Hand-over from my visit to the state railway's purchasing office.

Its repair workshops and apprentice schools weld brackets and frames by hand and cannot fill the jobs. It will tender for a floor-standing six-axis welding robot arm with a hollow wrist, which must also do light handling. With our dealers' orders, plan for 300 a year. The control cabinet is a separate job and supplies 220 V.

What they need:
- Payload 20 kg, its centre up to 150 mm beyond the tool face. Reach 1,802 mm from the base axis to the wrist centre. A wire feeder of up to 7 kg also rides on the arm.
- At least 110 degrees/s on the three main axes and 240 on the wrist axes. The base swings through at least 280 degrees.
- Repeatability within 0.1 mm.
- A torch cable up to 40 mm across passes through the wrist.
- Their torch mounts fit a 62 mm spigot with eight M4 on a 56 mm circle and one 4 mm pin.
- Their plinths are 420 mm square on top, with four M16 anchors on a 300 mm square. Connectors may overhang at the back.
- 260 kg at most, brought in by the workshop crane.
- Welding fume, spatter and grinding dust, two shifts a day.

The tender scores upkeep over ten years. One fitter with hand tools must be able to change whatever wears or runs down, on site. If the control fails and an axis runs past its end at full speed, only cheap parts may be lost.

Price decides the rest. The works cost must stay under 11,000 dollars without the cabinet.

We are machine builders with our own machine shop. There is 70,000 dollars for all patterns, dies and jigs, and there are four fitters for this line.

---

**What the stretched arm asks**

The worst steady load is the arm held out level. I split the 1,802 mm into 160 mm from the base axis to the shoulder, a 760 mm lower arm, and a forearm whose wrist centre lies 843 mm ahead of the elbow and 260 mm above it, which is 882 mm in a straight line. With estimated link masses and centres, the shoulder carries 9.81 × (44×0.38 + 33×0.85 + 17×1.35 + 5×1.66 + 20×1.90 + 7×1.06) = about 1,190 N m. The same sum gives about 420 N m at the elbow. The load 255 mm from axis 5, plus the wrist itself, gives about 51 N m there.

Repeatability settles the kind of reducer. At 1.8 m, 0.1 mm is 11 seconds of arc, while a planetary box with 3 minutes of play would let the tool wander 1.6 mm. So axes 1 to 3 get cycloidal reducers and axes 4 to 6 strain-wave units, all with their own tilt-bearing main bearings. No joint needs a second bearing.

| Axis | Motor | Total ratio | Rated / peak, N m | Degrees/s |
|---|---|---|---|---|
| 1 | 2 kW | 139 | 980 / 2,446 | 122 |
| 2 | 3 kW | 161 | 1,225 / 2,998 | 163 |
| 3 | 1.3 kW | 121 | 514 / 1,499 | 136 |
| 4 | 750 W | 100 | 137 / 401 | 273 |
| 5 | 400 W | 80 | 63 / 136 | 300 |
| 6 | 400 W | 69 | 54 / 98 | 375 |

Axis 2 runs its motor closest to the limit: 163/6 × 161 = 4,370 rpm of 4,500. A spring balancer would ease the shoulder, but the reducer carries the load without one, and a balancer adds cost and upkeep. I leave it out.

Tilt on reducer 1 limits the pace. Moves are planned to 2,450 N m. A stop at full motor current is estimated at 3,500, against the 4,900 that the reducer bears for a moment.

**Keeping the middle open**

The main harness should cross axes 1 to 3 on their own lines, where it only twists. Motor 1 therefore stands beside axis 1 and drives a hollow reducer through a 23 to 87 gear pair. A tube of 50 mm bore up the middle keeps the harness out of the gears.

For the wrist, the usual choice is three motors behind the elbow with nested shafts through the forearm. Those shafts would fill axis 4, where the torch cable has to go. I put motors 5 and 6 inside the forearm instead, each with a 5 mm pitch belt. Of the wrist's three motors only motor 4 stays at the elbow, under the barrel, with a 30 to 60 belt.

The forearm holds the wrist from one side. A fork would need a second bearing, and a gap wide enough for the torch cable at every bend. The torch conduit has a 45 mm bore and runs from the elbow cap to an outlet 258 mm behind axis 5. From there the cable hangs in the open beside the forearm and enters the 46 mm tube of axis 6.

The price is the drive of axis 6. Its belt turns a shaft through reducer 5, then a mitre pair, then a 26 to 60 spur pair round the hollow tube. Bending axis 5 would also turn axis 6 by 1 degree in 69, so the controller turns motor 6 along with axis 5, degree for degree.

**Iron where it is cheap, aluminium where it hangs far out**

Nine pieces are castings. Dies for nine shapes would not fit into 70,000 dollars, so all are sand cast, mostly with 1.5 degrees of draft, and milled on their seats.

Base, turret and lower arm are ductile iron. It is cheap and stiff, and the mass limit leaves room for it. The lower arm is a cored box with 7 mm walls. Its narrowest section, 124 mm wide, has a modulus of about 75 cm³, so the full 2,998 N m gives 40 MPa, a third of what notched iron of grade 400-15 stands in fatigue. Twelve M10 bolts at 35 kN hold it to its reducer by friction: 12 × 35 × 66 × 0.15 = 4,160 N m.

The castings from the elbow outwards are aluminium A356. The shoulder has only about 35 N m in hand, and each extra kilogram at the forearm's middle takes 13 of them, so an iron forearm is out. The elbow casting must be ordered heat-treated, to T6; the model says only A356.

The turret's cheek stands on one rib over the drum. A rounded heel behind the rib, blended in with an 8 mm radius, keeps a sharp notch out of its root.

Small pieces follow the same cost line: flat covers, the harness bracket and motor plates are laser-cut sheet, most round pieces are turned, and motors, reducers, belts and bearings are bought. All gears except the mitre pair and those supplied with the reducers are cut in our own shop.

**Leads that must twist**

The main harness rises through the base tube, loops out past the shoulder, runs inside the lower arm and leaves at the elbow. Two hub covers, each in halves, close round it, so plugs can be fitted and tested on the bench.

Axis 4 turns 180 degrees either way with four 6 mm wrist leads. They lie in a flat U between the neck tube and a spun cup. The leads' middles lie at radii of 33.5 and 75.5 mm, so the U has a radius of 21 mm and rolls only 180 × 33.5/109 = 55 degrees. The cup's floor keeps them off the belt.

**When an axis runs past its end**

Polyurethane buffers take a touch on axes 2 and 3. Beyond that something must give way, and it should cost little. On axis 2 an aluminium sleeve 25 mm across and 68 mm long folds at an estimated 31 kN over 41 mm: 1,270 J, where the stretched, laden arm brings about 1,150. That is with the motor off. Driven on at full torque, it adds 2,998 × 41/144 = about 850 J, too much, so on axes 1 to 3 a switch outside the control must cut the drive first, or the stops must grow. Axis 3 has a smaller sleeve. On axis 1 a 25 mm steel pin bends over into a slot in the base. Axes 4 to 6 have only the controller's limits; the model has no stops for them. Before release each must get a stop with a cheap piece that gives way. Its place, stroke and force have to be worked out: it must take up that axis's energy at full speed, and give way before the reducer is harmed. A plain stop allows less than a full turn, which would take a little of axis 4's 360 degrees and over half of axis 6's 720.

**Building and upkeep**

Four fitters have about 22 hours for each arm, so elbow, wrist and forearm are built on the bench, side by side. Reducer 1 goes into the turret, the turret onto the base, and the bolts in from below. Motors 1 and 2, lower arm, elbow and forearm follow. The harness is threaded from the elbow down, then the covers close and grease goes in through the ports.

For upkeep, the backup cells sit on a hatch that comes off with the connector panel in place. The belt of axis 4 comes out at the rear of the barrel, after the torch cable, the elbow cap and the cup; the wrist leads part at a plug, so that it can pass over them. An 80 mm window gives a way to its motor pulley. The other two belts lie under the forearm's covers.

**Check against the note**

- Payload, offset and feeder: to be tested. On estimated masses every joint carries them, but the shoulder has only 3% in hand. Weigh the first links.
- Reach: met, 1,802 mm.
- Speeds: met; slowest main axis 122 degrees/s, slowest wrist axis 273.
- Base swing: met, 320 degrees.
- Repeatability: to be tested.
- Torch cable: met for bore, 45 mm at the narrowest. The conduit has two bends of 90 mm radius, to be eased if the buyer's cable needs more. Its life in the open stretch is to be tested.
- Torch mount and anchors: met, with a 62 mm spigot, eight M4 on 56 mm and a 4 mm pin hole; four 18 mm holes on 300 mm.
- Plinth: met, the foot is 372 mm square.
- Mass: not shown; I carry 230 kg, and the link estimates add up to 236, only 9% under 260. Weigh the first arm, and thin the iron if it is over.
- Supply: met, all motors are for 220 V.
- Crane: two M10 threads on the elbow take swivel rings. The pull on rings and threads is to be worked out before the first lift, then level hanging tested.
- Dust and spatter: gear rooms are sealed. The hub covers leave a 0.4 mm slit into the cable way, to be sealed before this is tested.
- Wear parts: belts and cells come out with hand tools. The time on site, and a change of harness or reducer by one fitter, are to be tested.
- Overrun: to be tested on axes 1 to 3 with the drive cut, where axis 1 has the least margin, an estimated 580 J against 540. Missed there if the motor still pushes, and on axes 4 to 6, which have no stops; past its end axis 4 pulls on the wrist leads.
- Ten-year upkeep at two shifts a day: not shown. The lives of reducers, bearings, belts and the wrist leads, which flex at only 3.5 times their diameter, must be worked out for some 40,000 hours. Reducer 6 needs a specially bored input shaft and a pressed-in gear, so we stock its spares with the gear already in.
- Cost: not costed; to be priced against 11,000 dollars before release. Sand castings, iron up to the elbow, standard servo motors and cut sheet serve it.
- Tooling and labour: not costed; quotes must fit 70,000 dollars, and a timed first build the 22 hours. Sand patterns and bench assemblies serve them.

design.py (build123d, millimetres) builds the pieces and their assembly, and ends with product, the parts list, where each made piece names the folder of its shop programs. Its other words: bodies: what moves as one, the first standing still; joins: how the copies of a body hold; joints: a tree, each at 0 in the pose drawn; couples: gears, screws, belts and cables; cables: drawn only; order: each copy with the way it comes from, and how far; show: about six seconds of the product at work; stands: false if it is held, hung or bolted down; mounted: what a wall, door or bench holds; yearly: how many are made in a year; spec: the ratings, loads, sizes and flows of such a product; drives: what moves each axis; tools: tool points with their payload. Part 1 of 5:

FILE: design.py
"""Six-axis hollow-wrist welding robot: 20 kg payload, 1802 mm reach."""

import math
from functools import cache
from typing import NamedTuple

from build123d import *


# ---------------------------------------------------------------- axes
REACH = 1802
SHOULDER_X, SHOULDER_Z = -160, 430
ARM_LENGTH = 760
ELBOW_RISE = 260
FOREARM_LENGTH = round(math.sqrt((REACH + SHOULDER_X - ARM_LENGTH) ** 2 - ELBOW_RISE**2))
FLANGE_DROP = 105
ARM_LEAN, FOREARM_LIFT, WRIST_BEND = 31, 24, 86
DRAFT, BLEND = 1.5, 4  # on the castings

SHOULDER = Pos(SHOULDER_X, 0, SHOULDER_Z)
ARM = SHOULDER * Rot(0, ARM_LEAN, 0)
ELBOW = ARM * Pos(0, 0, ARM_LENGTH) * Rot(0, FOREARM_LIFT - ARM_LEAN, 0)
FOREARM = ELBOW * Pos(-FOREARM_LENGTH, 0, ELBOW_RISE)
WRIST = FOREARM * Rot(0, 90 - WRIST_BEND, 0)

# ---------------------------------------------------------------- screws, holes and seats
PITCH = {3: 0.5, 4: 0.7, 5: 0.8, 6: 1, 8: 1.25, 10: 1.5, 12: 1.75}  # ISO 261, coarse
CLEARANCE = {3: 3.4, 4: 4.5, 5: 5.5, 6: 6.6, 8: 9, 10: 11, 12: 13.5, 16: 18}  # ISO 273, medium; the anchors have 0.5 more
COUNTERBORE = {3: 6, 4: 8, 5: 10, 6: 11, 8: 15, 10: 18, 12: 20, 16: 28}
CAP_HEAD = {3: (5.5, 2.5), 4: (7, 3), 5: (8.5, 4), 6: (10, 5), 8: (13, 6), 10: (16, 8), 12: (18, 10)}  # ISO 4762: head, key
DRILL_POINT = 140
LEAD_IN = 0.5
SLIP = 0.04  # taken off a spigot
PRESS, GROUND_PRESS = 0.08, 0.06  # added to a pressed shaft, turned or ground
SLIT = 0.4  # lets a gasket or grommet open round the harness
BEARING_FIT = 0.02  # taken off the seat of a pressed outer ring, N7
UP = (Align.CENTER, Align.CENTER, Align.MIN)


class Holes(NamedTuple):
    """A pattern of like holes. The face's normal points out of the metal."""

    face: Plane
    at: list
    d: float
    depth: float
    kind: str = "drilled"  # or "blind", "tapped", "tapped through", "reamed"
    sink: tuple = ()  # counterbore: diameter, depth
    fine: float = 0  # the pitch of a fine thread

    @property
    def pitch(self):
        return self.fine or PITCH[self.d]

    def places(self, height=0):
        return [self.face.location * Pos(u, v, height) for u, v in self.at]

    def heads(self):
        """Where the screw heads bear."""
        return self.places(-self.sink[1] if self.sink else 0)


class Seat(NamedTuple):
    """A stepped bore, widest first, as (diameter, depth); every step has a lead-in."""

    face: Plane
    steps: list


ZERO_PIN, ZERO_DEPTH = 6, 8


class Notch(NamedTuple):
    """Half of a zero mark, open along the face's x. A 6 mm gauge pin lies in both halves only when their axis is at zero."""

    face: Plane
    depth: float


def zero_notch(face, r, angle, depth=ZERO_DEPTH, inward=False):
    return Notch(Plane(face.location * Rot(0, 0, angle) * Pos(r, 0) * Rot(0, 0, 180 * inward)), depth)


def polar(r, angle, x=0, y=0):
    return x + r * math.cos(math.radians(angle)), y + r * math.sin(math.radians(angle))


def bolt_circle(d, count, start=0):
    return [polar(d / 2, start + 360 * k / count) for k in range(count)]


def four(x, y):
    return [(-x, -y), (x, -y), (x, y), (-x, y)]


def both(half):
    """Corners of a half outline, followed by their mirror images about the first axis."""
    return [*half, *((c[0], -c[1], *c[2:]) for c in half[::-1] if c[1])]


def top(z, x=0, y=0):
    return Plane((x, y, z), x_dir=(1, 0, 0), z_dir=(0, 0, 1))


def under(z, x=0, y=0):
    return Plane((x, y, z), x_dir=(1, 0, 0), z_dir=(0, 0, -1))


def near(y, x=0, z=0):
    """Faces the motor side; drawn in x and z."""
    return Plane((x, y, z), x_dir=(1, 0, 0), z_dir=(0, -1, 0))


def far(y, x=0, z=0):
    """Faces the lower arm's side; drawn in x and -z."""
    return Plane((x, y, z), x_dir=(1, 0, 0), z_dir=(0, 1, 0))


def rear(x, y=0, z=0):
    """Faces backwards; drawn in y and z."""
    return Plane((x, y, z), x_dir=(0, 1, 0), z_dir=(1, 0, 0))


def front(x, y=0, z=0):
    """Faces forwards; drawn in y and -z."""
    return Plane((x, y, z), x_dir=(0, 1, 0), z_dir=(-1, 0, 0))


def flipped(points):
    return [(u, -v) for u, v in points]


def rounded(face, corners):
    for x, y, r in (c for c in corners if len(c) > 2):
        face = face.fillet_2d(r, [min(face.vertices(), key=lambda v: math.hypot(v.X - x, v.Y - y))])
    return face


def outline(corners):
    """A sketch through corners (x, y) or (x, y, radius)."""
    clockwise = sum(a[0] * b[1] - a[1] * b[0] for a, b in zip(corners, [*corners[1:], corners[0]])) < 0
    return rounded(Face(Wire.make_polygon([c[:2] for c in corners[:: -1 if clockwise else 1]])), corners)


def round_end(r, corners):
    """A sketch: a circle about the origin, with tangents to a run of corners that goes anticlockwise."""
    a, b = (math.degrees(math.atan2(p[1], p[0]) + way * math.acos(r / math.hypot(*p[:2]))) for p, way in ((corners[0], -1), (corners[-1], 1)))
    run = [polar(r, a), *(p[:2] for p in corners), polar(r, b)]
    arc = Edge.make_three_point_arc(run[-1], polar(r, b + (a - b) % 360 / 2), run[0])
    return rounded(Face(Wire([*(Edge.make_line(p, q) for p, q in zip(run, run[1:])), arc])), corners)


def turn(profile, face=Plane.XY, mode=Mode.ADD):
    """Revolves (radius, height) corners about the face's normal, into the part in hand."""
    half = face.location * (Plane.XZ * outline(profile))
    revolve(half, Axis(face.origin, face.z_dir), mode=mode)


def ring(inner, outer, low, high, mode=Mode.ADD):
    """Adds a plain ring, by its diameters, to the part in hand."""
    turn([(inner / 2, low), (outer / 2, low), (outer / 2, high), (inner / 2, high)], mode=mode)


def shoulder(d, low, high, start=LEAD_IN, end=LEAD_IN):
    """Corners of one diameter of a turned piece, with the chamfers at its ends (negative in a bore)."""
    way = math.copysign(1, high - low)
    return [*([(d / 2 - start, low)] if start else []), (d / 2, low + way * abs(start)), (d / 2, high - way * abs(end)), *([(d / 2 - end, high)] if end else [])]


def drafted(sketch, face, *amounts, mode=Mode.ADD):
    """Extrudes a sketch from a parting face with draft, one way or both."""
    for amount in amounts:
        extrude(face * sketch, amount, taper=DRAFT, mode=mode)


def drill_tip(d):
    return d / 2 / math.tan(math.radians(DRILL_POINT / 2))


def tap_drill(holes):
    """Diameter and depth of the hole that is drilled for a thread."""
    return holes.d - holes.pitch, holes.depth + 3 * holes.pitch


def clear(face, at, size, depth, sink=0):
    return Holes(face, at, CLEARANCE[size], depth, sink=(COUNTERBORE[size], sink) if sink else ())


def tapped(face, at, size, depth):
    return Holes(face, at, size, depth, "tapped")


def drill(*patterns, over=0):
    """Cuts hole patterns into the part in hand, from `over` above their faces."""
    tools = []
    for h in patterns:
        profile = [(0, over), (h.d / 2, over), (h.d / 2, -h.depth)]
        if h.sink:
            profile[1:2] = [(h.sink[0] / 2, over), (h.sink[0] / 2, -h.sink[1]), (h.d / 2, -h.sink[1])]
        if h.kind == "tapped":
            d, depth = tap_drill(h)
            profile += [(d / 2, -h.depth), (d / 2, -depth), (0, -depth - drill_tip(d))]
        else:
            profile += [(0, -h.depth - drill_tip(h.d) * (h.kind in ("blind", "reamed")))]
        tool = Solid.revolve(Plane.XZ * outline(profile), 360, Axis.Z)
        tools += [place * tool for place in h.places()]
    add(tools, mode=Mode.SUBTRACT)


def bore(*seats):
    """Cuts stepped seats into the part in hand."""
    for seat in seats:
        profile, z = [(0, 0)], 0
        for d, depth in seat.steps:
            profile += [(d / 2 + LEAD_IN, -z), (d / 2, -z - LEAD_IN), (d / 2, -depth)]
            z = depth
        turn([*profile, (0, -z)], seat.face, Mode.SUBTRACT)


def cut_notches(*notches):
    for notch in notches:
        with BuildSketch(notch.face) as slot:
            SlotCenterPoint((ZERO_PIN, 0), (0, 0), ZERO_PIN)
        extrude(slot.sketch, -notch.depth, mode=Mode.SUBTRACT)


def slit(start, end):
    """A sketch: a knife cut between two points."""
    way = Vector(end) - Vector(start)
    return Pos(start) * Rot(0, 0, math.degrees(math.atan2(way.Y, way.X))) * outline([(0, -SLIT / 2), (way.length, -SLIT / 2), (way.length, SLIT / 2), (0, SLIT / 2)])


def male(d, pitch, start, end):
    return {"male": True, "d": d, "pitch": pitch, "from": list(start), "to": list(end)}


def threads(*patterns):
    return [{"male": False, "d": h.d, "pitch": h.pitch, "from": list(p.position), "to": list((p * Pos(0, 0, -h.depth)).position)} for h in patterns for p in h.places()]


# ---------------------------------------------------------------- standard parts
@cache
def make_cap_screw(size, length):
    head, key = CAP_HEAD[size]
    with BuildPart() as screw:
        turn([(0, -length), *shoulder(size, -length, 0, min(0.6, size / 8), 0), *shoulder(head, 0, size, 0, size / 10), (0, size)])
        with BuildSketch(top(size)):
            RegularPolygon(key / 2, 6, major_radius=False)
        extrude(amount=-0.55 * size, mode=Mode.SUBTRACT)
    return screw.part


LOCK_WASHER = (10, 0.6)  # DIN 6798 A for M5


@cache
def make_earth_screw(size, length):
    """A cap screw with a captive serrated washer, whose teeth are left off."""
    d, thick = LOCK_WASHER
    with BuildPart() as screw:
        ring(0, d, 0, thick)
        with Locations((0, 0, thick)):
            add(make_cap_screw(size, length))
    return screw.part


SEAT_WASHER = (8, 0.8)  # hardened, for M4


@cache
def make_washer_screw(size, length):
    """A cap screw with a captive plain washer."""
    d, thick = SEAT_WASHER
    with BuildPart() as screw:
        ring(0, d, 0, thick)
        with Locations((0, 0, thick)):
            add(make_cap_screw(size, length))
    return screw.part


@cache
def make_button_screw(size, length):
    head, high = 1.9 * size, 0.55 * size
    with BuildPart() as screw:
        turn([(0, -length), *shoulder(size, -length, 0, min(0.6, size / 8), 0), (head / 2, 0), (head / 2, 0.15 * high), (0.42 * head, 0.55 * high), (0.22 * head, high), (0, high)])
        with BuildSketch(top(high)):
            RegularPolygon(0.3 * size, 6, major_radius=False)
        extrude(amount=-0.6 * high, mode=Mode.SUBTRACT)
    return screw.part


@cache
def make_set_screw(size, length):
    with BuildPart() as screw:
        turn([(0, -length), *shoulder(size, -length, 0, size / 8, 0), (0, 0)])
        with BuildSketch():
            RegularPolygon(size / 4, 6, major_radius=False)
        extrude(amount=-0.4 * length, mode=Mode.SUBTRACT)
    return screw.part


DIAMOND_LAND, DIAMOND_WAIST = 0.2, 0.75  # of the pin's diameter
DIAMOND_PRESS = 0.02  # added to its shank, p6, so that it cannot turn in its H7 hole


@cache
def make_diamond_pin(d, length):
    """Clocks a part that a pilot centres. Its round half is pressed in with x toward the pilot's axis; the other half bears on two lands only."""
    seat, land = length / 2, DIAMOND_LAND * d / 2
    with BuildPart() as pin:
        turn([(0, 0), *shoulder(d + DIAMOND_PRESS, 0, seat, d / 10, 0), *shoulder(d - SLIP, seat, length, 0, d / 10), (0, length)])
        with BuildSketch(top(seat)):
            Circle(d)
            add(outline(both([(DIAMOND_WAIST * d / 2, 0), (land, d / 2), (-land, d / 2), (-DIAMOND_WAIST * d / 2, 0)])), mode=Mode.SUBTRACT)
        extrude(amount=length - seat, mode=Mode.SUBTRACT)
    return pin.part


@cache
def make_key(width, length):
    """DIN 6885 A. It lies along z, with its underside on x = 0."""
    with BuildPart() as key:
        with BuildSketch(rear(0)):
            SlotOverall(length, width, rotation=90)
        extrude(amount=width)
    return key.part


@cache
def make_ring(inner, outer, width):
    """A shim or a stand-off."""
    with BuildPart() as part:
        ring(inner, outer, 0, width)
    return part.part


class Circlip(NamedTuple):
    groove: float
    width: float  # of its groove
    thick: float
    rim: float  # the diameter of its free edge


SHAFT_CLIP, BORE_CLIP = Circlip(11.5, 1.1, 1, 15.7), Circlip(29.4, 1.3, 1.2, 23.6)  # DIN 471 for 12, DIN 472 for 28


@cache
def make_circlip(clip):
    """Its eyes are left off."""
    with BuildPart() as part:
        ring(*sorted((clip.groove, clip.rim)), 0, clip.thick)
        Box(2 * clip.groove, 0.15 * clip.groove, clip.thick, align=(Align.MIN, Align.CENTER, Align.MIN), mode=Mode.SUBTRACT)
    return part.part


@cache
def make_inner_ring(inner, outer, width):
    """The row of balls is drawn as a ridge on it."""
    race = inner + 0.32 * (outer - inner)
    with BuildPart() as part:
        ring(inner, race, 0, width)
        ring(inner, race + 1.2, 0.3 * width, 0.7 * width)
    return part.part


@cache
def make_outer_ring(inner, outer, width):
    race = inner / 2 + 0.16 * (outer - inner) + 0.05
    with BuildPart() as part:
        turn([(race, 0.3), (race + 1, 0.3), (race + 1, 0), (outer / 2, 0), (outer / 2, width), (race + 1, width), (race + 1, width - 0.3), (race, width - 0.3)])
        ring(0, 2 * race + 1.2, 0.3 * width - 0.05, 0.7 * width + 0.05, Mode.SUBTRACT)
    return part.part


@cache
def make_lip_seal(shaft, outer, width):
    with BuildPart() as seal:
        r, back = shaft / 2, width / 4
        turn([(r - 0.3, 0.6 * width), (r + 1, 0), (outer / 2, 0), (outer / 2, width), (outer / 2 - back, width), (outer / 2 - back, back), (r + 1.8, back), (r + 1.4, 0.85 * width), (r + 0.6, 0.85 * width)])
    return seal.part


CORD, CORD_GROOVE = 2, (2.7, 1.6)  # O-rings: cord; groove width, depth


@cache
def make_o_ring(inner):
    with BuildPart() as seal:
        Torus((inner + CORD) / 2, CORD / 2)
    return seal.part


def face_seal(bore_d, depth=0):
    """The step of a seat in which an O-ring lies under a flange, squeezed by a fifth."""
    return bore_d + 2 * CORD, depth + CORD_GROOVE[1]


GREASE_THREAD, GREASE_LENGTH = (10, 1), 8  # DIN 906 M10x1


def grease_port(face, depth):
    return Holes(face, [(0, 0)], GREASE_THREAD[0], depth, "tapped through", fine=GREASE_THREAD[1])


@cache
def make_grease_plug():
    with BuildPart() as plug:
        turn([(0, -GREASE_LENGTH), *shoulder(GREASE_THREAD[0], -GREASE_LENGTH, 0, end=0), (0, 0)])
        with BuildSketch():
            RegularPolygon(2.5, 6, major_radius=False)
        extrude(amount=-5, mode=Mode.SUBTRACT)
    return plug.part


def make_port_plug():
    """DIN 910 M10x1."""
    with BuildPart() as plug:
        turn([(0, -GREASE_LENGTH), *shoulder(GREASE_THREAD[0], -GREASE_LENGTH, 0, end=0), *shoulder(14, 0, 3, 0), (0, 3)])
        with BuildSketch(top(3)):
            RegularPolygon(5, 6, major_radius=False)
        extrude(amount=6)
    return plug.part


BUFFER_D, BUFFER_HEIGHT, BUFFER_STUD = 15, 8, (5, 8)


def buffer_tap(face):
    return tapped(face, [(0, 0)], BUFFER_STUD[0], BUFFER_STUD[1] + 2)


@cache
def make_buffer():
    size, length = BUFFER_STUD
    with BuildPart() as buffer:
        turn([(0, -length), *shoulder(size, -length, 0, end=0), (BUFFER_D / 2, 0), (BUFFER_D / 2, BUFFER_HEIGHT, 2), (0, BUFFER_HEIGHT)])
    return buffer.part


class Stop(NamedTuple):
    """A lug on the lower arm runs between two sleeves on the next link. Its buffers take a touch; in an overrun a sleeve folds up, and is renewed. Angles count back from upright."""

    radii: tuple
    y: float  # of the sleeves' and the buffers' axes
    lug: tuple  # the angles of its ends
    ends: tuple  # for each sleeve, the angle at which its axis touches the lug's circle, and the way that the lug comes
    sleeve: tuple  # diameter, wall, length
    screw: int

    @property
    def lug_face(self):
        return self.y - self.sleeve[0] / 2

    @property
    def floor(self):
        return self.screw / 2

    @property
    def bore(self):
        return self.sleeve[0] - 2 * self.sleeve[1]

    def corner(self, end, behind, r, *radius):
        """A corner of a sleeve's block, so far behind its face."""
        angle, way = self.ends[end]
        return *polar(way * (2 / 3 * self.sleeve[2] + behind), -angle, *polar(r, 90 - angle)), *radius

    def tap(self, end, frame=Location()):
        (angle, way), (x, z) = self.ends[end], self.corner(end, self.y * math.tan(math.radians(DRAFT)), sum(self.radii) / 2)
        face = frame * Pos(x, self.y, z) * Rot(0, angle - 90 * way, 0) * Rot(-DRAFT, 0, 0)
        return tapped(Plane(face), [(0, 0)], self.screw, 2 * self.screw)


@cache
def make_stop_sleeve(stop):
    d, _, length = stop.sleeve
    with BuildPart() as sleeve:
        turn([(CLEARANCE[stop.screw] / 2, 0), (d / 2, 0), (d / 2, length), *shoulder(stop.bore, length, stop.floor, -LEAD_IN, 0), (CLEARANCE[stop.screw] / 2, stop.floor)])
    return sleeve.part


PLUG_GRIP = 0.15  # a tube plug's oversize; its ribs are left off


@cache
def make_sleeve_plug(stop):
    with BuildPart() as plug:
        turn([(0, -6), *shoulder(stop.bore + PLUG_GRIP, -6, 0, end=0), *shoulder(stop.sleeve[0], 0, 2, 0), (0, 2)])
    return plug.part


GROMMET_HOLE, BUSH_HOLE, TORCH_HOLE, SHEET = 44, 34, 56, 3
POWER_D, SMALL_POWER_D, CODE_D, USER_D, EARTH_D = 11, 7, 6, 7, 4  # the leads
FLEX_D, FLEX_PITCH = 6, 6.2  # the four wrist leads beyond the barrel's socket: loose fine-stranded cores in greased braid, laced side by side
BUNDLE_R, BUNDLE_GRIP = 10.2, 27  # the upper harness: nine leads round motor 3's, and a bore that grips them


@cache
def make_grommet(bore_d=33):
    """For the harness, in 3 mm sheet that lies from z = 0 up."""
    r = GROMMET_HOLE / 2
    with BuildPart() as grommet:
        turn([(bore_d / 2, -2, 1.5), (r + 1.5, -2, 1), (r + 1.5, 0), (r, 0), (r, SHEET), (r + 1.5, SHEET), (r + 1.5, SHEET + 2, 1), (bore_d / 2, SHEET + 2, 1.5)])
        extrude(slit((0, 0), (GROMMET_HOLE, 0)), 2 * SHEET, both=True, mode=Mode.SUBTRACT)
    return grommet.part


@cache
def make_bush(hole=BUSH_HOLE, membrane=False, leads=()):
    """Pushed into a cast wall. A slit membrane grips the leads that are laid into it; a blind one is cut open when a torch is fitted."""
    r = hole / 2
    with BuildPart() as bush:
        turn([(r - 3, -6), (r - 0.5, -6), (r + 0.5, -4.5), (r + 0.5, 0), (r + 2, 0), (r + 2, 2, 1), (r - 3, 2)])
        if membrane:
            ring(0, hole - 4, 0, 1)
        for (u, v, d), onward in zip(leads, [*leads[1:], (0, hole)]):
            drill(Holes(top(1), [(u, v)], d, 1))
            extrude(slit((u, v), onward[:2]), 6, both=True, mode=Mode.SUBTRACT)
    return bush.part


COUPLING_D, COUPLING_THREAD, COUPLING_ENDS = 28, (2, 10), (-17, 40)  # about the face of its bush


def make_lead_socket():
    """Unplugged and pushed into the barrel, it lets the loop's cup and the belt of axis 4 pass over the wrist leads."""
    with BuildPart() as socket:
        turn([(0, COUPLING_ENDS[0]), *shoulder(COUPLING_D, COUPLING_ENDS[0], -9, end=0), *shoulder(COUPLING_D + 4, -9, -6), *shoulder(COUPLING_D, -6, COUPLING_THREAD[1], 0), (0, COUPLING_THREAD[1])])
    return socket.part


def make_lead_plug():
    low, high = COUPLING_THREAD
    with BuildPart() as plug:
        turn([(0, high + 1), (COUPLING_D / 2, high + 1), (COUPLING_D / 2, low), *shoulder(COUPLING_D + 6, low, 20), *shoulder(COUPLING_D + 1, 20, COUPLING_ENDS[1], 0), (0, COUPLING_ENDS[1])])
    return plug.part


TIE, TIE_SPAN, TIE_HOLE = (3.6, 1.1), 28, 4.5  # its strap; the two holes that it is threaded through
LOOP_WALL = 1.5  # of the tube and the cup that the wrist leads roll between


def tie_holes(face):
    return Holes(face, [(-TIE_SPAN / 2, 0), (TIE_SPAN / 2, 0)], TIE_HOLE, LOOP_WALL + 0.5)


@cache
def make_cable_tie():
    """Straps the wrist leads to a wall that lies below z = 0."""
    (wide, thick), long, high = TIE, TIE_SPAN - 1, FLEX_D + LOOP_WALL + 0.1
    with BuildPart() as tie:
        with BuildSketch(near(0, 0, FLEX_D - high / 2)):
            RectangleRounded(long + 2 * thick, high + 2 * thick, 0.8 + thick)
            RectangleRounded(long, high, 0.8, mode=Mode.SUBTRACT)
        extrude(amount=wide / 2, both=True)
        with Locations((long / 2 - 4, 0, FLEX_D)):
            Box(6, 6, 4.5, align=UP)
    return tie.part


CLAMP, CLAMP_LEADS = (40, 14, 16), ((-11, POWER_D), (11, CODE_D))


@cache
def make_lead_clamp():
    """One of its two halves; the screw draws them together on the leads."""
    with BuildPart() as clamp:
        with BuildSketch(near(CLAMP[1] / 2, 0, CLAMP[2] / 2)):
            RectangleRounded(CLAMP[0], CLAMP[2], 2)
            for u, d in CLAMP_LEADS:
                with Locations((u, 0)):
                    Circle(d / 2, mode=Mode.SUBTRACT)
        extrude(amount=CLAMP[1])
        drill(clear(top(CLAMP[2]), [(0, 0)], 5, CLAMP[2]))
        split(bisect_by=top(CLAMP[2] / 2), keep=Keep.BOTTOM)
    return clamp.part


# ---------------------------------------------------------------- servo motors, each with brake and absolute encoder
class Servo(NamedTuple):
    """The mounting face is z = 0, the shaft points to -z and the sockets to -y."""

    flange: tuple  # square, thickness
    pilot: tuple  # diameter, height
    screws: tuple  # circle, size
    shaft: tuple  # diameter, length
    key: tuple  # DIN 6885: width, height above the shaft
    body: tuple  # square, end
    brake: tuple  # square, end
    encoder: tuple  # diameter, end
    power: tuple  # socket thread, height
    signal: tuple  # socket thread, height
    lid: tuple = ()  # over the brake's terminals, opposite the sockets: diameter, height
    ears: tuple = ()  # the angles of the encoder cap's screws

    @property
    def bolts(self):
        return bolt_circle(self.screws[0], 4, 45)

    @property
    def collar(self):
        return -self.pilot[1] - 1

    @property
    def bearing(self):
        return self.shaft[0] + 3, round(0.42 * self.body[0]), round(0.11 * self.body[0])

    @property
    def sockets(self):
        faces = self.body[0] / 2, self.brake[0] / 2 + self.signal[0] / 2 if self.signal[1] < self.brake[1] else self.body[0] / 2
        return near(-faces[0], 0, self.power[1]), near(-faces[1], 0, self.signal[1])


MAIN_MOTOR = Servo((130, 12), (110, 5), (145, 8), (22, 55), (8, 3), (120, 154), (104, 229), (78, 258), (28, 107), (20, 192), (66, 4), (0, 90, 180))
ELBOW_MOTOR = MAIN_MOTOR._replace(body=(120, 118), brake=(104, 156), encoder=(78, 182), power=(28, 82), signal=(20, 146), lid=(30, 4))
ROLL_MOTOR = Servo((80, 9), (70, 3), (90, 5), (19, 35), (6, 2.5), (80, 88), (80, 110), (72, 128), (15, 78), (12, 119), (20, 5))
WRIST_MOTOR = Servo((60, 6), (50, 3), (70, 4), (14, 30), (5, 2), (60, 74), (60, 100), (56, 118), (15, 58), (12, 107))
SHAFT_TAP = Holes(under(-MAIN_MOTOR.shaft[1]), [(0, 0)], 6, 18, "tapped through")
SOCKET_PITCH = {28: 1.5, 20: 1, 15: 1, 12: 1}  # no power plug fits an encoder's socket


def socket_length(d):
    return round(0.45 * d)


def socket_thread(face, d):
    return male(d, SOCKET_PITCH[d], face.origin, face.origin + face.z_dir * socket_length(d))


def add_socket(face, d):
    turn([(0, -2), (d / 2, -2), (d / 2, socket_length(d)), (d / 2 - 2, socket_length(d)), (d / 2 - 2, 1), (0, 1)], face)


def add_motor_frame(motor, square, low, high):
    with BuildSketch(top(low)) as frame:
        Rectangle(square, square)
        chamfer(frame.vertices(), round(0.16 * square))
        with Locations(*motor.bolts):
            Circle(CAP_HEAD[motor.screws[1]][0] / 2 + 1.5, mode=Mode.SUBTRACT)
    extrude(frame.sketch, high - low)


@cache
def make_stator(motor):
    (square, thick), (_, bearing, wide), (body, end) = motor.flange, motor.bearing, motor.body
    with BuildPart() as stator:
        with BuildSketch():
            Rectangle(square, square)
            Circle(motor.screws[0] / 2 + 1.25 * motor.screws[1], mode=Mode.INTERSECT)
        extrude(amount=thick)
        turn([(0, -motor.pilot[1]), *shoulder(motor.pilot[0] - SLIP, -motor.pilot[1], 0, end=0), (0, 0)])
        add_motor_frame(motor, body, thick, end)
        for z in (0.42 * end, 0.88 * end):  # seams between the end shields and the core
            with BuildSketch(top(z)):
                Rectangle(2 * body, 2 * body)
                Rectangle(body - 2, body - 2, mode=Mode.SUBTRACT)
            extrude(amount=1.5, mode=Mode.SUBTRACT)
        add_socket(motor.sockets[0], motor.power[0])
        r = motor.bearing[0] / 2 + 0.5
        turn([(0, -10), (r, -10), (r, 2), (bearing / 2, 2), (bearing / 2, wide + 4), (0.3 * body, wide + 4), (0.3 * body, end - wide - 4), (bearing / 2, end - wide - 4), (bearing / 2, end - 2), (r, end - 2), (r, end), (0, end)], mode=Mode.SUBTRACT)
        drill(clear(top(thick), motor.bolts, motor.screws[1], thick))
    return stator.part


@cache
def make_rotor(motor):
    (d, length), (journal, _, wide), (body, end) = motor.shaft, motor.bearing, motor.body
    disc, code = (end + motor.brake[1]) / 2, (motor.brake[1] + motor.encoder[1]) / 2
    with BuildPart() as rotor:
        turn([(0, -length), *shoulder(d - 0.02, -length, motor.collar, end=0), (journal / 2 - 0.05, motor.collar), (journal / 2 - 0.05, disc), (3, disc), (3, code), (0, code)])
        ring(0, 0.6 * body - 1, wide + 8, end - wide - 8)  # magnets
        ring(0, 0.62 * body, disc - 2, disc + 2)  # brake disc
        ring(0, 0.4 * body, code - 1, code)  # code disc
        with BuildSketch(rear(0, 0, (motor.collar - length) / 2)):
            SlotOverall(length + motor.collar - 3, motor.key[0], rotation=90)
        extrude(amount=d / 2 + motor.key[1])
        if motor.shaft == MAIN_MOTOR.shaft:
            drill(SHAFT_TAP)
    return rotor.part


@cache
def make_motor_bearing(motor):
    return make_ring(*motor.bearing)


@cache
def make_brake(motor):
    (body, start), (square, end) = motor.body, motor.brake
    disc, r = (start + end) / 2, motor.bearing[0] / 2 + 1
    with BuildPart() as brake:
        add_motor_frame(motor, square, start, end)
        if motor.lid:
            turn([(0, 0), *shoulder(motor.lid[0], 0, motor.lid[1], 0, 1), (0, motor.lid[1])], far(square / 2, 0, (start + end) / 2))
        turn([(0, start), (r, start), (r, disc - 2.2), (0.33 * body, disc - 2.2), (0.33 * body, disc + 2.2), (r, disc + 2.2), (r, end), (0, end)], mode=Mode.SUBTRACT)
    return brake.part


@cache
def make_encoder(motor):
    start, (d, end), (thread, height), socket = motor.brake[1], motor.encoder, motor.signal, motor.sockets[1]
    with BuildPart() as encoder:
        turn([(0, start), (d / 2, start), (d / 2, end, 3), (0, end)])
        with BuildSketch(near(socket.origin.Y, 0, (start + end - 4) / 2)):
            Rectangle(2 * thread, end - start - 4)
        extrude(amount=socket.origin.Y + d / 4)
        if height < start:
            with BuildSketch(near(socket.origin.Y, 0, (start + height - thread) / 2)):
                Rectangle(2 * thread, start - height + thread)
            extrude(amount=-thread / 2)
        for angle in motor.ears:
            turn([(0, 0), (8, 0), (8, end - start - 8, 1), (3.5, end - start - 8), (3.5, end - start - 4), (0, end - start - 4)], top(start, *polar(d / 2 + 4, angle)))
        ring(0, d - 8, start, end - 4, Mode.SUBTRACT)
        add_socket(socket, thread)
    return encoder.part


def plug_outlet(d):
    return Vector(1.2 * d, 0, d)


def plug_thread(d):
    return {**male(d, SOCKET_PITCH[d], (0, 0, 0), (0, 0, socket_length(d))), "male": False}


@cache
def make_plug(d):
    """A keyed right-angle plug with a coupling nut; the lead leaves along +x."""
    with BuildPart() as plug:
        turn([(d / 2, 0), (d / 2 + 2.5, 0), (d / 2 + 2.5, 0.6 * d), (0.45 * d, 0.6 * d), (0.45 * d, 1.42 * d, 0.25 * d), (0, 1.42 * d), (0, socket_length(d)), (d / 2, socket_length(d))])
        turn([(0, 0), (0.33 * d, 0), (0.33 * d, 0.8 * d), (0.38 * d, 0.8 * d), (0.38 * d, 1.2 * d), (0, 1.2 * d)], rear(0, 0, d))
    return plug.part


class Keyed(NamedTuple):
    """A made shaft's seat, with the same words as a motor's."""

    shaft: tuple  # diameter, the key's length
    key: tuple  # DIN 6885: width, height above the shaft
    middle: float  # of the key, along the shaft

    @property
    def floor(self):
        return self.shaft[0] / 2 + self.key[1] - self.key[0]

    @property
    def place(self):
        return Pos(self.floor, 0, self.middle)


def seat_key(seat):
    return make_key(seat.key[0], seat.shaft[1])


def add_keyway(motor, low, high):
    with BuildSketch(top(low)) as keyway:
        Rectangle(keyway_reach(motor), motor.key[0] + 0.02, align=(Align.MIN, Align.CENTER))
    extrude(keyway.sketch, high - low, mode=Mode.SUBTRACT)


def keyway_reach(motor):
    return motor.shaft[0] / 2 + motor.key[1] + 0.3


# ---------------------------------------------------------------- reducers
class Reducer(NamedTuple):
    """The output face is z = 0 and the input lies toward +z."""

    ratio: float
    output: int
    bore: int
    pilot: int
    flange: tuple  # diameter, from, to
    case: tuple  # from, to
    case_bolts: tuple  # circle, count, first angle, size
    output_bolts: tuple  # circle, count, first angle, size
    pin: tuple  # angle on the output's circle, diameter
    shaft: tuple = ()  # a strain wave's hollow input: diameter, end
    rollers: tuple = ()  # its crossed roller bearing: bore, outside, width

    @property
    def case_at(self):
        return bolt_circle(*self.case_bolts[:3])

    @property
    def output_at(self):
        return bolt_circle(*self.output_bolts[:3])

    @property
    def pin_at(self):
        return [polar(self.output_bolts[0] / 2, self.pin[0])]

    @property
    def output_taps(self):
        size = self.output_bolts[3]
        return Holes(under(0), flipped(self.output_at), size, 2 * size + 3, "tapped through")

    @property
    def bearing(self):
        """Inner and outer diameter and width of the main bearings."""
        return self.rollers or (self.output - 8, self.output + 12, 10)

    @property
    def bearing_heights(self):
        return [self.case[0] + 2] if self.shaft else [self.case[0] + 6, self.case[1] - 12]

    @property
    def input_bearing(self):
        """A strain wave's input runs in two of these, one on each side of its cam."""
        return self.shaft[0], self.shaft[0] + 8, 4

    @property
    def input_heights(self):
        return WAVE_START, self.case[1] - self.input_bearing[2] - 1

    @property
    def o_ring(self):
        """Bore of the O-ring on the pilot, and its height."""
        return self.pilot - 2 * CORD_GROOVE[1], self.flange[2] + 5 if self.flange[2] + 8 < self.case[1] else self.flange[1] - 5


REDUCER_1 = Reducer(36.75, 176, 73, 199, (250, 18, 43), (10, 65), (228, 14, 7, 10), (144, 12, 15, 12), (180, 8))
REDUCER_2 = Reducer(161, 160, 38, 186, (221, 28, 50), (8, 76), (204, 16, 11.25, 10), (132, 12, 15, 10), (180, 8))
REDUCER_3 = Reducer(121, 130, 38, 151, (183, 22, 42), (6, 66), (168, 16, 11.25, 8), (106, 12, 15, 8), (180, 8))
REDUCER_4 = Reducer(50, 120, 66, 132, (160, 13, 38), (8, 52), (146, 12, 15, 6), (100, 12, 15, 6), (180, 6), (78, 62), (110, 126, 8))
REDUCER_5 = Reducer(80, 86, 28, 94, (112, 17, 33), (6, 34), (103, 12, 15, 4), (75, 16, 0, 4), (78.75, 4), (38, 37.5), (83, 89, 6))
REDUCER_6 = Reducer(30, 88, 55, 116, (130, 4, 12), (4, 38), (123, 12, 15, 3), (72, 8, 22.5, 4), (180, 4), (65, 41), (80, 96, 8))
WAVE_START = 19  # the input shaft of a strain wave begins behind its output flange
DISC_THROW = 1.5
# Two 6001-2RS C3, pressed on the cross shaft, carry it in H7 seats. The first is held both ways in the output of reducer 5, and sets the mitre gears' mesh; the second floats in the input shaft.
CROSS_BEARING, CROSS_BEARING_AT = (12, 28, 8), (7.5, 25.5)
CROSS_SEAL = (15, CROSS_BEARING[1], 5)  # DIN 3760, on the shaft's collar: it keeps the wrist's grease from the belts
R4_CASE_TAPS = Holes(top(REDUCER_4.flange[2]), REDUCER_4.case_at, 6, 16, "tapped through")
R4_INPUT_TAPS = Holes(top(REDUCER_4.shaft[1]), bolt_circle(72, 6), 3, 10, "tapped through")
R5_INPUT_TAPS = Holes(top(REDUCER_5.shaft[1]), bolt_circle(33, 6), 3, 8, "tapped through")
R6_INPUT_STEP = (51, 12)  # bore and length, as ordered: an anvil passes the output and backs the input shaft here while the ring gear is pressed in


@cache
def make_reducer_case(unit):
    """The pin ring of a cycloidal reducer, or the circular spline of a strain wave."""
    (low, high), (flange, start, end), (_, race, wide) = unit.case, unit.flange, unit.bearing
    with BuildPart() as case:
        turn([(unit.output / 2 + 0.3, low), *shoulder(unit.pilot - SLIP, low, high), (unit.output / 2 + 0.3, high)])
        ring(unit.pilot - 2, flange, start, end)
        if unit.shaft:
            _, seat, _ = unit.input_bearing
            ring(seat - 3, unit.pilot - 2, high - 1, high)
            ring(seat, unit.pilot - 2, high - 2, high)
            ring(seat, seat + 4, unit.input_heights[1], high)
            ring(spline_d(unit) + 2.4, unit.pilot - 2, high - 11, high - 2)
        for z in unit.bearing_heights:
            ring(0, race, z, z + wide, Mode.SUBTRACT)
        groove, z = unit.o_ring
        ring(groove, unit.pilot + 1, z - CORD_GROOVE[0] / 2, z + CORD_GROOVE[0] / 2, Mode.SUBTRACT)
        drill(R4_CASE_TAPS if unit == REDUCER_4 else clear(top(end), unit.case_at, unit.case_bolts[3], end - start))
    return case.part


def disc_room(unit):
    return unit.output_taps.depth + 3, unit.bearing_heights[1] - 3


def spline_d(unit):
    return (unit.shaft[0] + unit.output) / 2 + 2


@cache
def make_reducer_output(unit):
    """The carrier of a cycloidal reducer, or the flexspline of a strain wave on its output flange."""
    inner, _, wide = unit.bearing
    with BuildPart() as output:
        if unit.shaft:
            thick = WAVE_START - 0.5
            turn([(unit.bore / 2, 0), *shoulder(unit.output - SLIP, 0, thick), (unit.bore / 2, thick)])
            ring(spline_d(unit), spline_d(unit) + 2, thick, unit.case[1] - 3)
            _, seat, long = unit.input_bearing
            ring(seat - 3, seat + 4, thick, WAVE_START - 0.05)
            ring(seat + 0.1, seat + 4, thick, WAVE_START + long)
            if unit == REDUCER_5:
                ring(unit.bore - 3, unit.bore + 1, CROSS_BEARING_AT[0] + CROSS_BEARING[2], thick)
                ring(0, BORE_CLIP.groove, CROSS_BEARING_AT[0] - BORE_CLIP.width, CROSS_BEARING_AT[0], Mode.SUBTRACT)
        else:
            turn([(unit.bore / 2, 0), *shoulder(unit.output - SLIP, 0, unit.case[1]), (unit.bore / 2, unit.case[1])])
            ring(unit.bore + 24, unit.output + 1, *disc_room(unit), Mode.SUBTRACT)
        for z in unit.bearing_heights:
            ring(inner - 0.1, unit.output + 1, z - 0.05, z + wide + 0.05, Mode.SUBTRACT)
        drill(unit.output_taps, Holes(under(0), flipped(unit.pin_at), unit.pin[1], unit.pin[1] + 1))
    return output.part


@cache
def make_main_bearing(unit):
    return make_ring(*unit.bearing)


@cache
def make_input_bearing(unit):
    return make_ring(*unit.input_bearing)


@cache
def make_cycloid_disc(unit):
    low, high = disc_room(unit)
    with BuildPart() as disc:
        with BuildSketch():
            with Locations((DISC_THROW, 0)):
                Circle(unit.output / 2 - DISC_THROW - 0.2)
            Circle(unit.bore / 2 + 12, mode=Mode.SUBTRACT)
        extrude(amount=(high - low) / 2 - 0.5)
    return disc.part


def disc_places(unit):
    low, high = disc_room(unit)
    return [Pos(0, 0, low), Pos(0, 0, (low + high) / 2 + 0.5) * Rot(0, 0, 180)]


@cache
def make_wave_generator(unit):
    (d, end), (first, second) = unit.shaft, unit.input_heights
    with BuildPart() as wave:
        ring(unit.bore, d - 0.1, WAVE_START, end)
        ring(d - 1, d + 3, first + unit.input_bearing[2] + 0.05, second - 0.05)
        ring(d - 1, spline_d(unit) - 0.4, unit.case[1] - 10.5, second - 0.5)
        if unit == REDUCER_5:
            drill(R5_INPUT_TAPS)
        if unit == REDUCER_4:
            drill(R4_INPUT_TAPS)
        if unit == REDUCER_6:
            ring(R6_INPUT_STEP[0], unit.bore + 1, WAVE_START, WAVE_START + R6_INPUT_STEP[1])
    return wave.part


INPUT_GEAR_NOSE = 26


@cache
def make_input_gear():
    """Sold with reducers 2 and 3; drawn in the frame of its motor."""
    d, length = MAIN_MOTOR.shaft
    end, mouth = -length - INPUT_GEAR_NOSE, MAIN_MOTOR.collar - 1
    with BuildPart() as gear:
        turn([(CLEARANCE[6] / 2, end), *shoulder(26, end, -length - 6, end=0), *shoulder(REDUCER_2.bore - 2, -length - 6, mouth), *shoulder(d, mouth, -length, -LEAD_IN, 0), (CLEARANCE[6] / 2, -length)])
        add_keyway(MAIN_MOTOR, -length, mouth)
    return gear.part


# ---------------------------------------------------------------- teeth
PRESSURE_ANGLE, BACKLASH = 20, 0.08


def gear_outline(module, teeth):
    """Involute teeth; the first points along +x. Each flank is one arc."""
    pitch, angle = module * teeth / 2, math.radians(PRESSURE_ANGLE)
    base, tip, root = pitch * math.cos(angle), pitch + module, pitch - 1.25 * module
    involute = lambda r: math.tan(a := math.acos(min(base / r, 1))) - a
    half = lambda r: math.degrees((math.pi * module / 2 - BACKLASH) / 2 / pitch + involute(pitch) - involute(r))
    radii, edges = (root, pitch - 0.2 * module, tip), []
    for k in range(teeth):
        middle = 360 * k / teeth
        up, down = ([polar(r, middle + way * half(r)) for r in radii] for way in (-1, 1))
        edges += [Edge.make_three_point_arc(*up), Edge.make_line(up[2], down[2]), Edge.make_three_point_arc(*down[::-1]), Edge.make_line(down[0], polar(root, middle + 360 / teeth - half(root)))]
    return Face(Wire(edges))


BELT_PITCH, BELT_LINE, BELT_BACK, GROOVE = 5, 0.57, 1.6, (3.3, 2.2)  # HTD 5M: pitch, pitch line over the tips, back; groove width, depth
BELT_TOOTH = (3, 2.1)  # width, height
PULLEY_RIM, PULLEY_LIP = 2.5, 1


def tip_radius(teeth):
    return teeth * BELT_PITCH / 2 / math.pi - BELT_LINE


def belt_centres(length, a, b):
    span = length - (a + b) * BELT_PITCH / 2
    return round((span + math.sqrt(span**2 - 2 * ((a - b) * BELT_PITCH / math.pi) ** 2)) / 4, 2)


def add_pulley_teeth(teeth, width):
    """Teeth from z = 0 up, on a flange below them."""
    with BuildSketch() as toothed:
        Circle(tip_radius(teeth))
        with PolarLocations(tip_radius(teeth) - GROOVE[1] + 4, teeth):
            SlotOverall(8, GROOVE[0], mode=Mode.SUBTRACT)
    extrude(toothed.sketch, width)
    ring(0, 2 * (tip_radius(teeth) + PULLEY_RIM), -PULLEY_LIP, 0)


@cache
def make_belt(driven, driver, centres, width):
    """Round the driven pulley at the origin and the motor's on +x. The teeth that lie on the pulleys are left off."""
    large, small, (wide, high) = tip_radius(driven), tip_radius(driver), BELT_TOOTH
    angle = math.degrees(math.acos((large - small) / centres))

    def loop(rise):
        a, b = large + rise, small + rise
        p, q, r, s = polar(a, angle), polar(a, -angle), polar(b, -angle, centres), polar(b, angle, centres)
        return Face(Wire([Edge.make_three_point_arc(p, (-a, 0), q), Edge.make_line(q, r), Edge.make_three_point_arc(r, (centres + b, 0), s), Edge.make_line(s, p)]))

    free = range(4 * BELT_PITCH, int(centres * math.sin(math.radians(angle))) - 3 * BELT_PITCH, BELT_PITCH)
    teeth = [polar(along, angle - 90, *polar(large - high + wide / 2, angle)) for along in free]
    with BuildPart() as belt:
        with BuildSketch():
            add(loop(BELT_BACK))
            add(loop(0.02), mode=Mode.SUBTRACT)
            with Locations(*teeth, *flipped(teeth)):
                Circle(wide / 2)
        extrude(amount=width)
    return belt.part


# ---------------------------------------------------------------- base
FOOT, FOOT_TOP, FOOT_RELIEF = 372, 28, 6
FOOT_WAIST, PAD_START, PAD_CORNER = 168, 95, 38
ANCHOR_SQUARE, ANCHOR_SPOT = 300, (32, 2)  # for M16 with washers ISO 7089
BASE_TOP, BASE_TOP_D = 165, 278
BASE_SKIRT, BASE_SKIRT_R = 292, 82
BASE_WALL = 9
DECK_UNDER, DECK_TOP, DECK_WELL_D = 120, 145, 258
R1_Z = 140  # the face of reducer 1's carrier
TUBE1_D, TUBE1_BORE, TUBE1_COLLAR, TUBE1_TOP = 56, 50, 59, 272
TUBE1_LAND = TUBE1_D - 0.15  # h11, for the shaft seal
BOX_REAR, BOX_NECK, BOX_HALF, BOX_FLARE, BOX_TOP = 248, 103, 132, (183, 210), 163
BOX_BLEND, BOX_ROOTS = 55, ((121, 121, 140), (82, 112, 99))  # into the skirt: radius; at the foot and at the top, where it starts and where it turns
BOX_OPENING, BOX_FRONT = (110, 39, 152), 148  # half width, bottom, top; the inner front wall
MARK_REACH, MARK_WIDTH, MARK_HEIGHT = 170, 38, 40  # the zero blocks of axis 1
MARK_R = MARK_REACH - 3
# The stop pin of axis 1 meets the turret's block at 166 degrees. In an overrun it bends over into a slot in the connector box, and is renewed.
STOP1_X, STOP1_D, STOP1_BOSS = 164, 25, (64, 94)  # the boss in the connector box: diameter, lower end
STOP1_HEAD, STOP1_SOCKET, STOP1_ROOM = (42, 172, 192), (100, 132), 42  # the head's diameter and heights; the socket's heights; the room above it to bend in
STOP1_SLOT, STOP1_FLOOR, STOP1_WALL = (100, 48), 143, 6  # the slot's length and width; the height of its floor; the iron round it
PLATE_Z = (FOOT_TOP + BOX_TOP) / 2
PLATE_SCREWS = [(y, z) for y in (-120, 120) for z in (-50, 0, 50)]
PAN_SCREWS = four(50, 148) + four(148, 50)
GASKET, GASKET_SET = 1, 0.8  # as cut, and as screwed down
BASE_O_RING = 80  # under the carrier, inside its bolts

BASE_SEAT = Seat(top(DECK_TOP), [(REDUCER_1.output, DECK_TOP - R1_Z), face_seal(BASE_O_RING, DECK_TOP - R1_Z), (TUBE1_D, DECK_TOP - DECK_UNDER)])
BASE_ANCHORS = clear(under(0), four(ANCHOR_SQUARE / 2, ANCHOR_SQUARE / 2), 16, FOOT_TOP)
BASE_JACKS = Holes(under(0), four(120, 160) + four(160, 120), 10, FOOT_TOP, "tapped through")
BASE_DOWELS = Holes(under(0), four(118, 176), 8, FOOT_TOP)
BASE_SIDE_TAPS = Holes(under(FOOT_RELIEF), [(x, y) for x in (-22, 76) for y in (-158, 158)], 8, FOOT_TOP - FOOT_RELIEF, "tapped through")
BASE_PAN_TAPS = tapped(under(FOOT_RELIEF), PAN_SCREWS, 5, 10)
BASE_SPOTS = Holes(top(FOOT_TOP), BASE_ANCHORS.at, BASE_ANCHORS.d, FOOT_TOP, sink=ANCHOR_SPOT)

BASE_MARK = zero_notch(top(BASE_TOP), MARK_R, 180)
BASE_PIN = Holes(top(R1_Z), REDUCER_1.pin_at, REDUCER_1.pin[1], 9, "reamed")
BASE_BOLTS = clear(under(DECK_UNDER), REDUCER_1.output_at, 12, R1_Z - DECK_UNDER, 2)
BASE_PLATE_TAPS = tapped(rear(BOX_REAR, 0, PLATE_Z), PLATE_SCREWS, 5, 10)
BASE_EARTH_TAP = tapped(rear(BOX_FRONT, 40, 126), [(0, 0)], 5, 8)  # left bare
STOP1_SEAT = Seat(top(STOP1_FLOOR, STOP1_X), [(STOP1_ROOM, STOP1_FLOOR - STOP1_SOCKET[1]), (STOP1_D, STOP1_FLOOR - STOP1_SOCKET[0])])
STOP1_TAP = Holes(rear(STOP1_X + STOP1_BOSS[0] / 2, 0, sum(STOP1_SOCKET) / 2), [(0, 0)], 6, (STOP1_BOSS[0] - STOP1_D) / 2 + 0.5, "tapped through")
# The old grease of reducer 1 leaves under its carrier, between the tube and the O-ring, and through the deck to the far side
DRAIN_Y, DRAIN_Z, DRAIN_D = 35, 130, (10, 9)  # diameters: upright, across
BASE_GREASE = grease_port(far(141, 0, DRAIN_Z), 12)._replace(kind="tapped")
BASE_DRAINS = [Holes(top(R1_Z), [(0, DRAIN_Y)], DRAIN_D[0], R1_Z - DRAIN_Z + DRAIN_D[0] / 2, "blind"), Holes(BASE_GREASE.face, [(0, 0)], DRAIN_D[1], BASE_GREASE.face.origin.Y - DRAIN_Y, "blind")]


def quartered(corners):
    return [(*polar(math.hypot(x, y), math.degrees(math.atan2(y, x)) + a), r) for a in (0, 90, 180, 270) for x, y, r in corners]


def box_section(z, x, y, corner):
    inset = (z - FOOT_TOP) * math.tan(math.radians(DRAFT))
    neck, half, (start, end) = BOX_NECK - inset, BOX_HALF - inset, (flare + inset / 2 for flare in BOX_FLARE)
    return top(z) * outline(both([(60, 60), (x, y), (corner, neck, BOX_BLEND), (start, neck, 25), (end, half, 14), (BOX_REAR + 20, half)]))


@cache
def base_skin(stock=0):
    edge, tip = FOOT / 2, FOOT / 2 - PAD_CORNER
    pad = [(edge, PAD_START, 10), (edge, tip, 10), (tip, edge, 10), (PAD_START, edge, 10)]
    waist = PAD_START - (edge - FOOT_WAIST)
    with BuildPart() as skin:
        drafted(outline(quartered([(FOOT_WAIST, waist, 20), *pad, (waist, FOOT_WAIST, 20)])), top(FOOT_TOP), FOOT_RELIEF - FOOT_TOP)
        sole = outline([*((x - 2, y - 2, r) for x, y, r in pad), (PAD_START - 2, tip + 4, 10), (tip + 4, PAD_START - 2, 10)])
        for angle in (0, 90, 180, 270):
            drafted(Rot(0, 0, angle) * sole, top(FOOT_RELIEF), -FOOT_RELIEF - stock)
        with BuildSketch(top(FOOT_TOP)):
            RectangleRounded(BASE_SKIRT, BASE_SKIRT, BASE_SKIRT_R)
        with BuildSketch(top(BASE_TOP)) as rim:
            RectangleRounded(BASE_TOP_D, BASE_TOP_D, BASE_TOP_D / 2 - 2)
        loft()
        if stock:
            drafted(rim.sketch_local, top(BASE_TOP), stock)
        fillet(max(skin.faces().filter_by(Plane.XY), key=lambda f: len(f.inner_wires()) * f.center().Z).inner_wires()[0].edges(), BLEND)
        with BuildPart() as box:
            loft([box_section(z, *root) for z, root in zip((FOOT_TOP, BOX_TOP), BOX_ROOTS)], ruled=True)
            fillet(box.edges().group_by(Axis.Z)[-1], 3)
            split(bisect_by=rear(BOX_REAR + stock), keep=Keep.BOTTOM)
        with BuildPart() as mark:
            drafted(outline([(x, y, 6) for x, y in four(20, MARK_WIDTH / 2)]), top(BASE_TOP - MARK_HEIGHT, 20 - MARK_REACH), MARK_HEIGHT + stock)
            fillet(mark.edges().group_by(Axis.Z)[0], 4)
        turn([(0, DECK_TOP), (DECK_WELL_D / 2 - 1, DECK_TOP, 2), (DECK_WELL_D / 2, BASE_TOP + stock + 1), (0, BASE_TOP + stock + 1)], mode=Mode.SUBTRACT)
    return skin.part


@cache
def base_room():
    """The hollow under the deck and in the connector box."""
    half, low, high = BOX_OPENING
    neck = BOX_NECK - 12
    with BuildPart() as room:
        with BuildSketch(top(-10)):
            RectangleRounded(BASE_SKIRT - 2 * BASE_WALL, BASE_SKIRT - 2 * BASE_WALL, BASE_SKIRT_R - 16)
        with BuildSketch(top(DECK_UNDER)):
            RectangleRounded(BASE_TOP_D - 2 * BASE_WALL + 4, BASE_TOP_D - 2 * BASE_WALL + 4, BASE_TOP_D / 2 - 26)
        loft()
        fillet(room.edges().group_by(Axis.Z)[-1], 8)
        with BuildSketch(rear(80, 0, (low + DECK_UNDER - 6) / 2)):
            RectangleRounded(2 * neck - 8, DECK_UNDER - 14 - low, 10)
        extrude(amount=90)
        with BuildPart() as box:
            extrude(top(low) * outline(both([(BOX_FRONT, neck, 8), (BOX_FLARE[0] + 8, neck, 20), (BOX_FLARE[1] + 6, half, 10), (BOX_REAR + 20, half, 8)])), high - low)
            fillet(box.edges().filter_by(Plane.XY), 4)
        d, end = STOP1_BOSS
        turn([(0, end), (d / 2, end, 4), (d / 2, BOX_TOP), (0, BOX_TOP)], top(0, STOP1_X), Mode.SUBTRACT)
        pad = STOP1_FLOOR - STOP1_WALL
        with BuildSketch(top(pad, STOP1_X)):
            SlotOverall(*(size + 2 * STOP1_WALL for size in STOP1_SLOT), rotation=90)
        extrude(amount=BOX_TOP - pad, mode=Mode.SUBTRACT)
        behind = room.edges().filter_by_position(Axis.X, STOP1_X, STOP1_X + d).filter_by_position(Axis.Y, -d, d)
        at_roof, at_pad = (behind.filter_by_position(Axis.Z, z - 1, z + 1) for z in (high, pad))
        fillet(at_roof + at_pad.filter_by(GeomType.CIRCLE).sort_by(SortBy.RADIUS)[-2:], 3)
    return room.part


def make_base():
    with BuildPart() as base:
        add(base_skin())
        add(base_room(), mode=Mode.SUBTRACT)
        with BuildSketch(top(STOP1_FLOOR, STOP1_X)):
            SlotOverall(*STOP1_SLOT, rotation=90)
        extrude(amount=BOX_TOP - STOP1_FLOOR, mode=Mode.SUBTRACT)
        bore(BASE_SEAT, STOP1_SEAT)
        drill(BASE_SPOTS, BASE_JACKS, BASE_DOWELS, BASE_SIDE_TAPS, BASE_PAN_TAPS, BASE_PIN, BASE_BOLTS, BASE_PLATE_TAPS, BASE_EARTH_TAP)
        drill(STOP1_TAP, BASE_GREASE, *BASE_DRAINS, over=1)
        cut_notches(BASE_MARK)
    return base.part


def stop_pin_profile():
    d, low, high = STOP1_HEAD
    return [*shoulder(STOP1_D - SLIP, STOP1_SOCKET[0], low, 1, 0), *shoulder(d, low, high, 2, 2)]


def make_stop_pin():
    with BuildPart() as pin:
        turn([(0, STOP1_SOCKET[0]), *stop_pin_profile(), (0, STOP1_HEAD[2])])
    return pin.part


PAN, PAN_CORNER, PAN_SHEET = 312, 78, 1.5


def make_base_pan():
    with BuildPart() as pan:
        with BuildSketch() as blank:
            Rectangle(PAN, PAN)
            chamfer(blank.vertices(), PAN_CORNER)
            fillet(blank.vertices(), 10)
            with Locations(*PAN_SCREWS):
                Circle(CLEARANCE[5] / 2, mode=Mode.SUBTRACT)
        extrude(amount=PAN_SHEET)
    return pan.part


# The connector plate: its inner face is z = 0, and x runs across the robot.
PLATE, PLATE_SHEET = (256, 130), 5
PLATE_FACE = rear(BOX_REAR + GASKET_SET, 0, PLATE_Z)


class Han(NamedTuple):
    """A bulkhead housing of the Han B series."""

    x: int
    cutout: tuple
    body: tuple
    screws: tuple  # their spacing

    @property
    def screws_at(self):
        return four(self.screws[0] / 2, self.screws[1] / 2)


POWER_HAN = Han(84, (35, 86), (43, 113, 29), (32, 103))  # size 16B
SIGNAL_HAN = Han(-84, (35, 65), (43, 93, 29), (32, 83))  # size 10B
HAN_SIZES = POWER_HAN, SIGNAL_HAN
USER_AT, USER_THREAD, EARTH_AT = (44, -24), 20, (44, 38)  # the paint is masked under the earth lug
BOARD_AT, BOARD, BOARD_HOLES, STAND_OFF = (-15, 0), (92, 72, 1.6), four(41, 31), (3, 4.2, 12)  # the board stands on end
HATCH, HATCH_OPENING, HATCH_SCREWS = (86, 124), (75, 95), four(30, 54)  # the board comes out on it for a change of cells
BATTERY_PLUG, CELLS_AT, HOLDER_PEGS = (-39, 0), [(-12, 14), (-12, -14)], [(2.75, 6), (49.25, -6)]  # Keystone 2460 holders for AA cells
PLATE_HOLES = clear(top(PLATE_SHEET), PLATE_SCREWS, 5, PLATE_SHEET)
PLATE_HATCH_TAPS = Holes(top(PLATE_SHEET, *BOARD_AT), HATCH_SCREWS, 4, PLATE_SHEET, "tapped through")
HATCH_BOARD_HOLES = Holes(top(SHEET), [(v, u) for u, v in BOARD_HOLES], STAND_OFF[1], SHEET)
PLATE_HAN_TAPS = Holes(top(PLATE_SHEET), [(han.x + u, v) for han in HAN_SIZES for u, v in han.screws_at], 4, PLATE_SHEET, "tapped through")
PLATE_EARTH_TAP = Holes(top(PLATE_SHEET), [EARTH_AT], 5, PLATE_SHEET, "tapped through")
PLATE_USER_TAP = Holes(top(PLATE_SHEET), [USER_AT], USER_THREAD, PLATE_SHEET, "tapped through", fine=1)
PLATE_DRILLED = PLATE_HATCH_TAPS, PLATE_HAN_TAPS, PLATE_EARTH_TAP, PLATE_USER_TAP


def connector_plate_blank():
    with BuildPart() as plate:
        with BuildSketch():
            RectangleRounded(*PLATE, 4)
            for han in HAN_SIZES:
                with Locations((han.x, 0)):
                    RectangleRounded(*han.cutout, 2, mode=Mode.SUBTRACT)
            with Locations(BOARD_AT):
                RectangleRounded(*HATCH_OPENING, 2, mode=Mode.SUBTRACT)
        extrude(amount=PLATE_SHEET)
        drill(PLATE_HOLES)
    return plate.part


def make_connector_plate():
    with BuildPart() as plate:
        add(connector_plate_blank())
        drill(*PLATE_DRILLED)
    return plate.part


def make_plate_gasket():
    half, low, high = BOX_OPENING
    with BuildPart() as gasket:
        with BuildSketch():
            RectangleRounded(*PLATE, 4)
            RectangleRounded(2 * half, high - low, 4, mode=Mode.SUBTRACT)
            with Locations(*PLATE_SCREWS):
                Circle(CLEARANCE[5] / 2, mode=Mode.SUBTRACT)
        extrude(amount=GASKET)
    return gasket.part


def hatch_outline():
    with BuildSketch() as blank:
        RectangleRounded(*HATCH, 5)
        with Locations(*HATCH_SCREWS):
            Circle(CLEARANCE[4] / 2, mode=Mode.SUBTRACT)
    return blank.sketch


def make_battery_hatch():
    with BuildPart() as hatch:
        extrude(hatch_outline(), SHEET)
        drill(HATCH_BOARD_HOLES)
    return hatch.part


def make_hatch_gasket():
    with BuildPart() as gasket:
        with BuildSketch():
            add(hatch_outline())
            RectangleRounded(*HATCH_OPENING, 2, mode=Mode.SUBTRACT)
        extrude(amount=GASKET)
    return gasket.part


def make_battery_board():
    with BuildPart() as board:
        with BuildSketch():
            Rectangle(*BOARD[:2])
            with Locations(*BOARD_HOLES):
                Circle(1.6, mode=Mode.SUBTRACT)
            with Locations(*((x + u, y + v) for x, y in CELLS_AT for u, v in HOLDER_PEGS)):
                Circle(1.3, mode=Mode.SUBTRACT)
        extrude(amount=BOARD[2])
    return board.part


HAN_INSERT, HAN_GRIP, HOOD_LENGTH, HOOD_SLOPE = 12, 28, 72, 11.5


def make_connector(han):
    wide, long, high = han.body
    with BuildPart() as housing:
        with BuildSketch():
            RectangleRounded(wide, long, 4)
        extrude(amount=4)
        with BuildSketch():
            RectangleRounded(wide, long - 20, 4)
        extrude(amount=high)
        with BuildSketch():
            RectangleRounded(han.cutout[0] - 1, han.cutout[1] - 2, 2)
        extrude(amount=-HAN_INSERT)
        with BuildSketch(top(0, 2 - han.cutout[0] / 2)):  # the grip frame, to which the leads are tied
            Rectangle(2, han.cutout[1] - 8)
        extrude(amount=-HAN_GRIP)
        drill(clear(top(4), han.screws_at, 4, 4))
    return housing.part


def make_hood(han):
    wide, long, high = han.body
    with BuildPart() as hood:
        side = outline(both([(high, long / 2 - 10), (high + 24, long / 2 - 10, 10), (high + HOOD_LENGTH, long / 2 - 10 - HOOD_SLOPE, 6)]))
        extrude(Plane((wide / 2, 0, 0), x_dir=(0, 0, 1), z_dir=(-1, 0, 0)) * side, wide)
        fillet(hood.edges().filter_by(Plane.YZ).filter_by(lambda e: e.center().Z > high + 1), 3)
    return hood.part


def make_latch():
    with BuildPart() as latch:
        with BuildSketch():
            SlotOverall(30, 14)
            SlotOverall(56, 8, rotation=90)
        extrude(amount=3)
    return latch.part


def make_user_socket():
    with BuildPart() as socket:
        turn([(0, -10), *shoulder(USER_THREAD, -10, 0, end=0), *shoulder(28, 0, 4, 0), *shoulder(24, 4, 12, 0, 1), (0, 12)])
    return socket.part


@cache
def make_earth_lug():
    with BuildPart() as lug:
        with BuildSketch():
            Circle(5)
            Rectangle(16, 5, align=(Align.MIN, Align.CENTER))
            Circle(CLEARANCE[5] / 2, mode=Mode.SUBTRACT)
        extrude(amount=1)
        with Locations((13, 0, 1)):
            Box(6, 5, 4, align=UP)
    return lug.part


def tube1_profile():
    return [*shoulder(TUBE1_BORE, TUBE1_TOP, DECK_UNDER - 4, -1, -1), *shoulder(TUBE1_COLLAR, DECK_UNDER - 4, DECK_UNDER, 0, 0), *shoulder(TUBE1_D + GROUND_PRESS, DECK_UNDER, R1_Z, 0, 0), *shoulder(TUBE1_LAND, R1_Z + 1, TUBE1_TOP, 0, 1)]


def make_base_tube():
    """Keeps the harness off the gears of axis 1."""
    with BuildPart() as tube:
        turn(tube1_profile())
    return tube.part
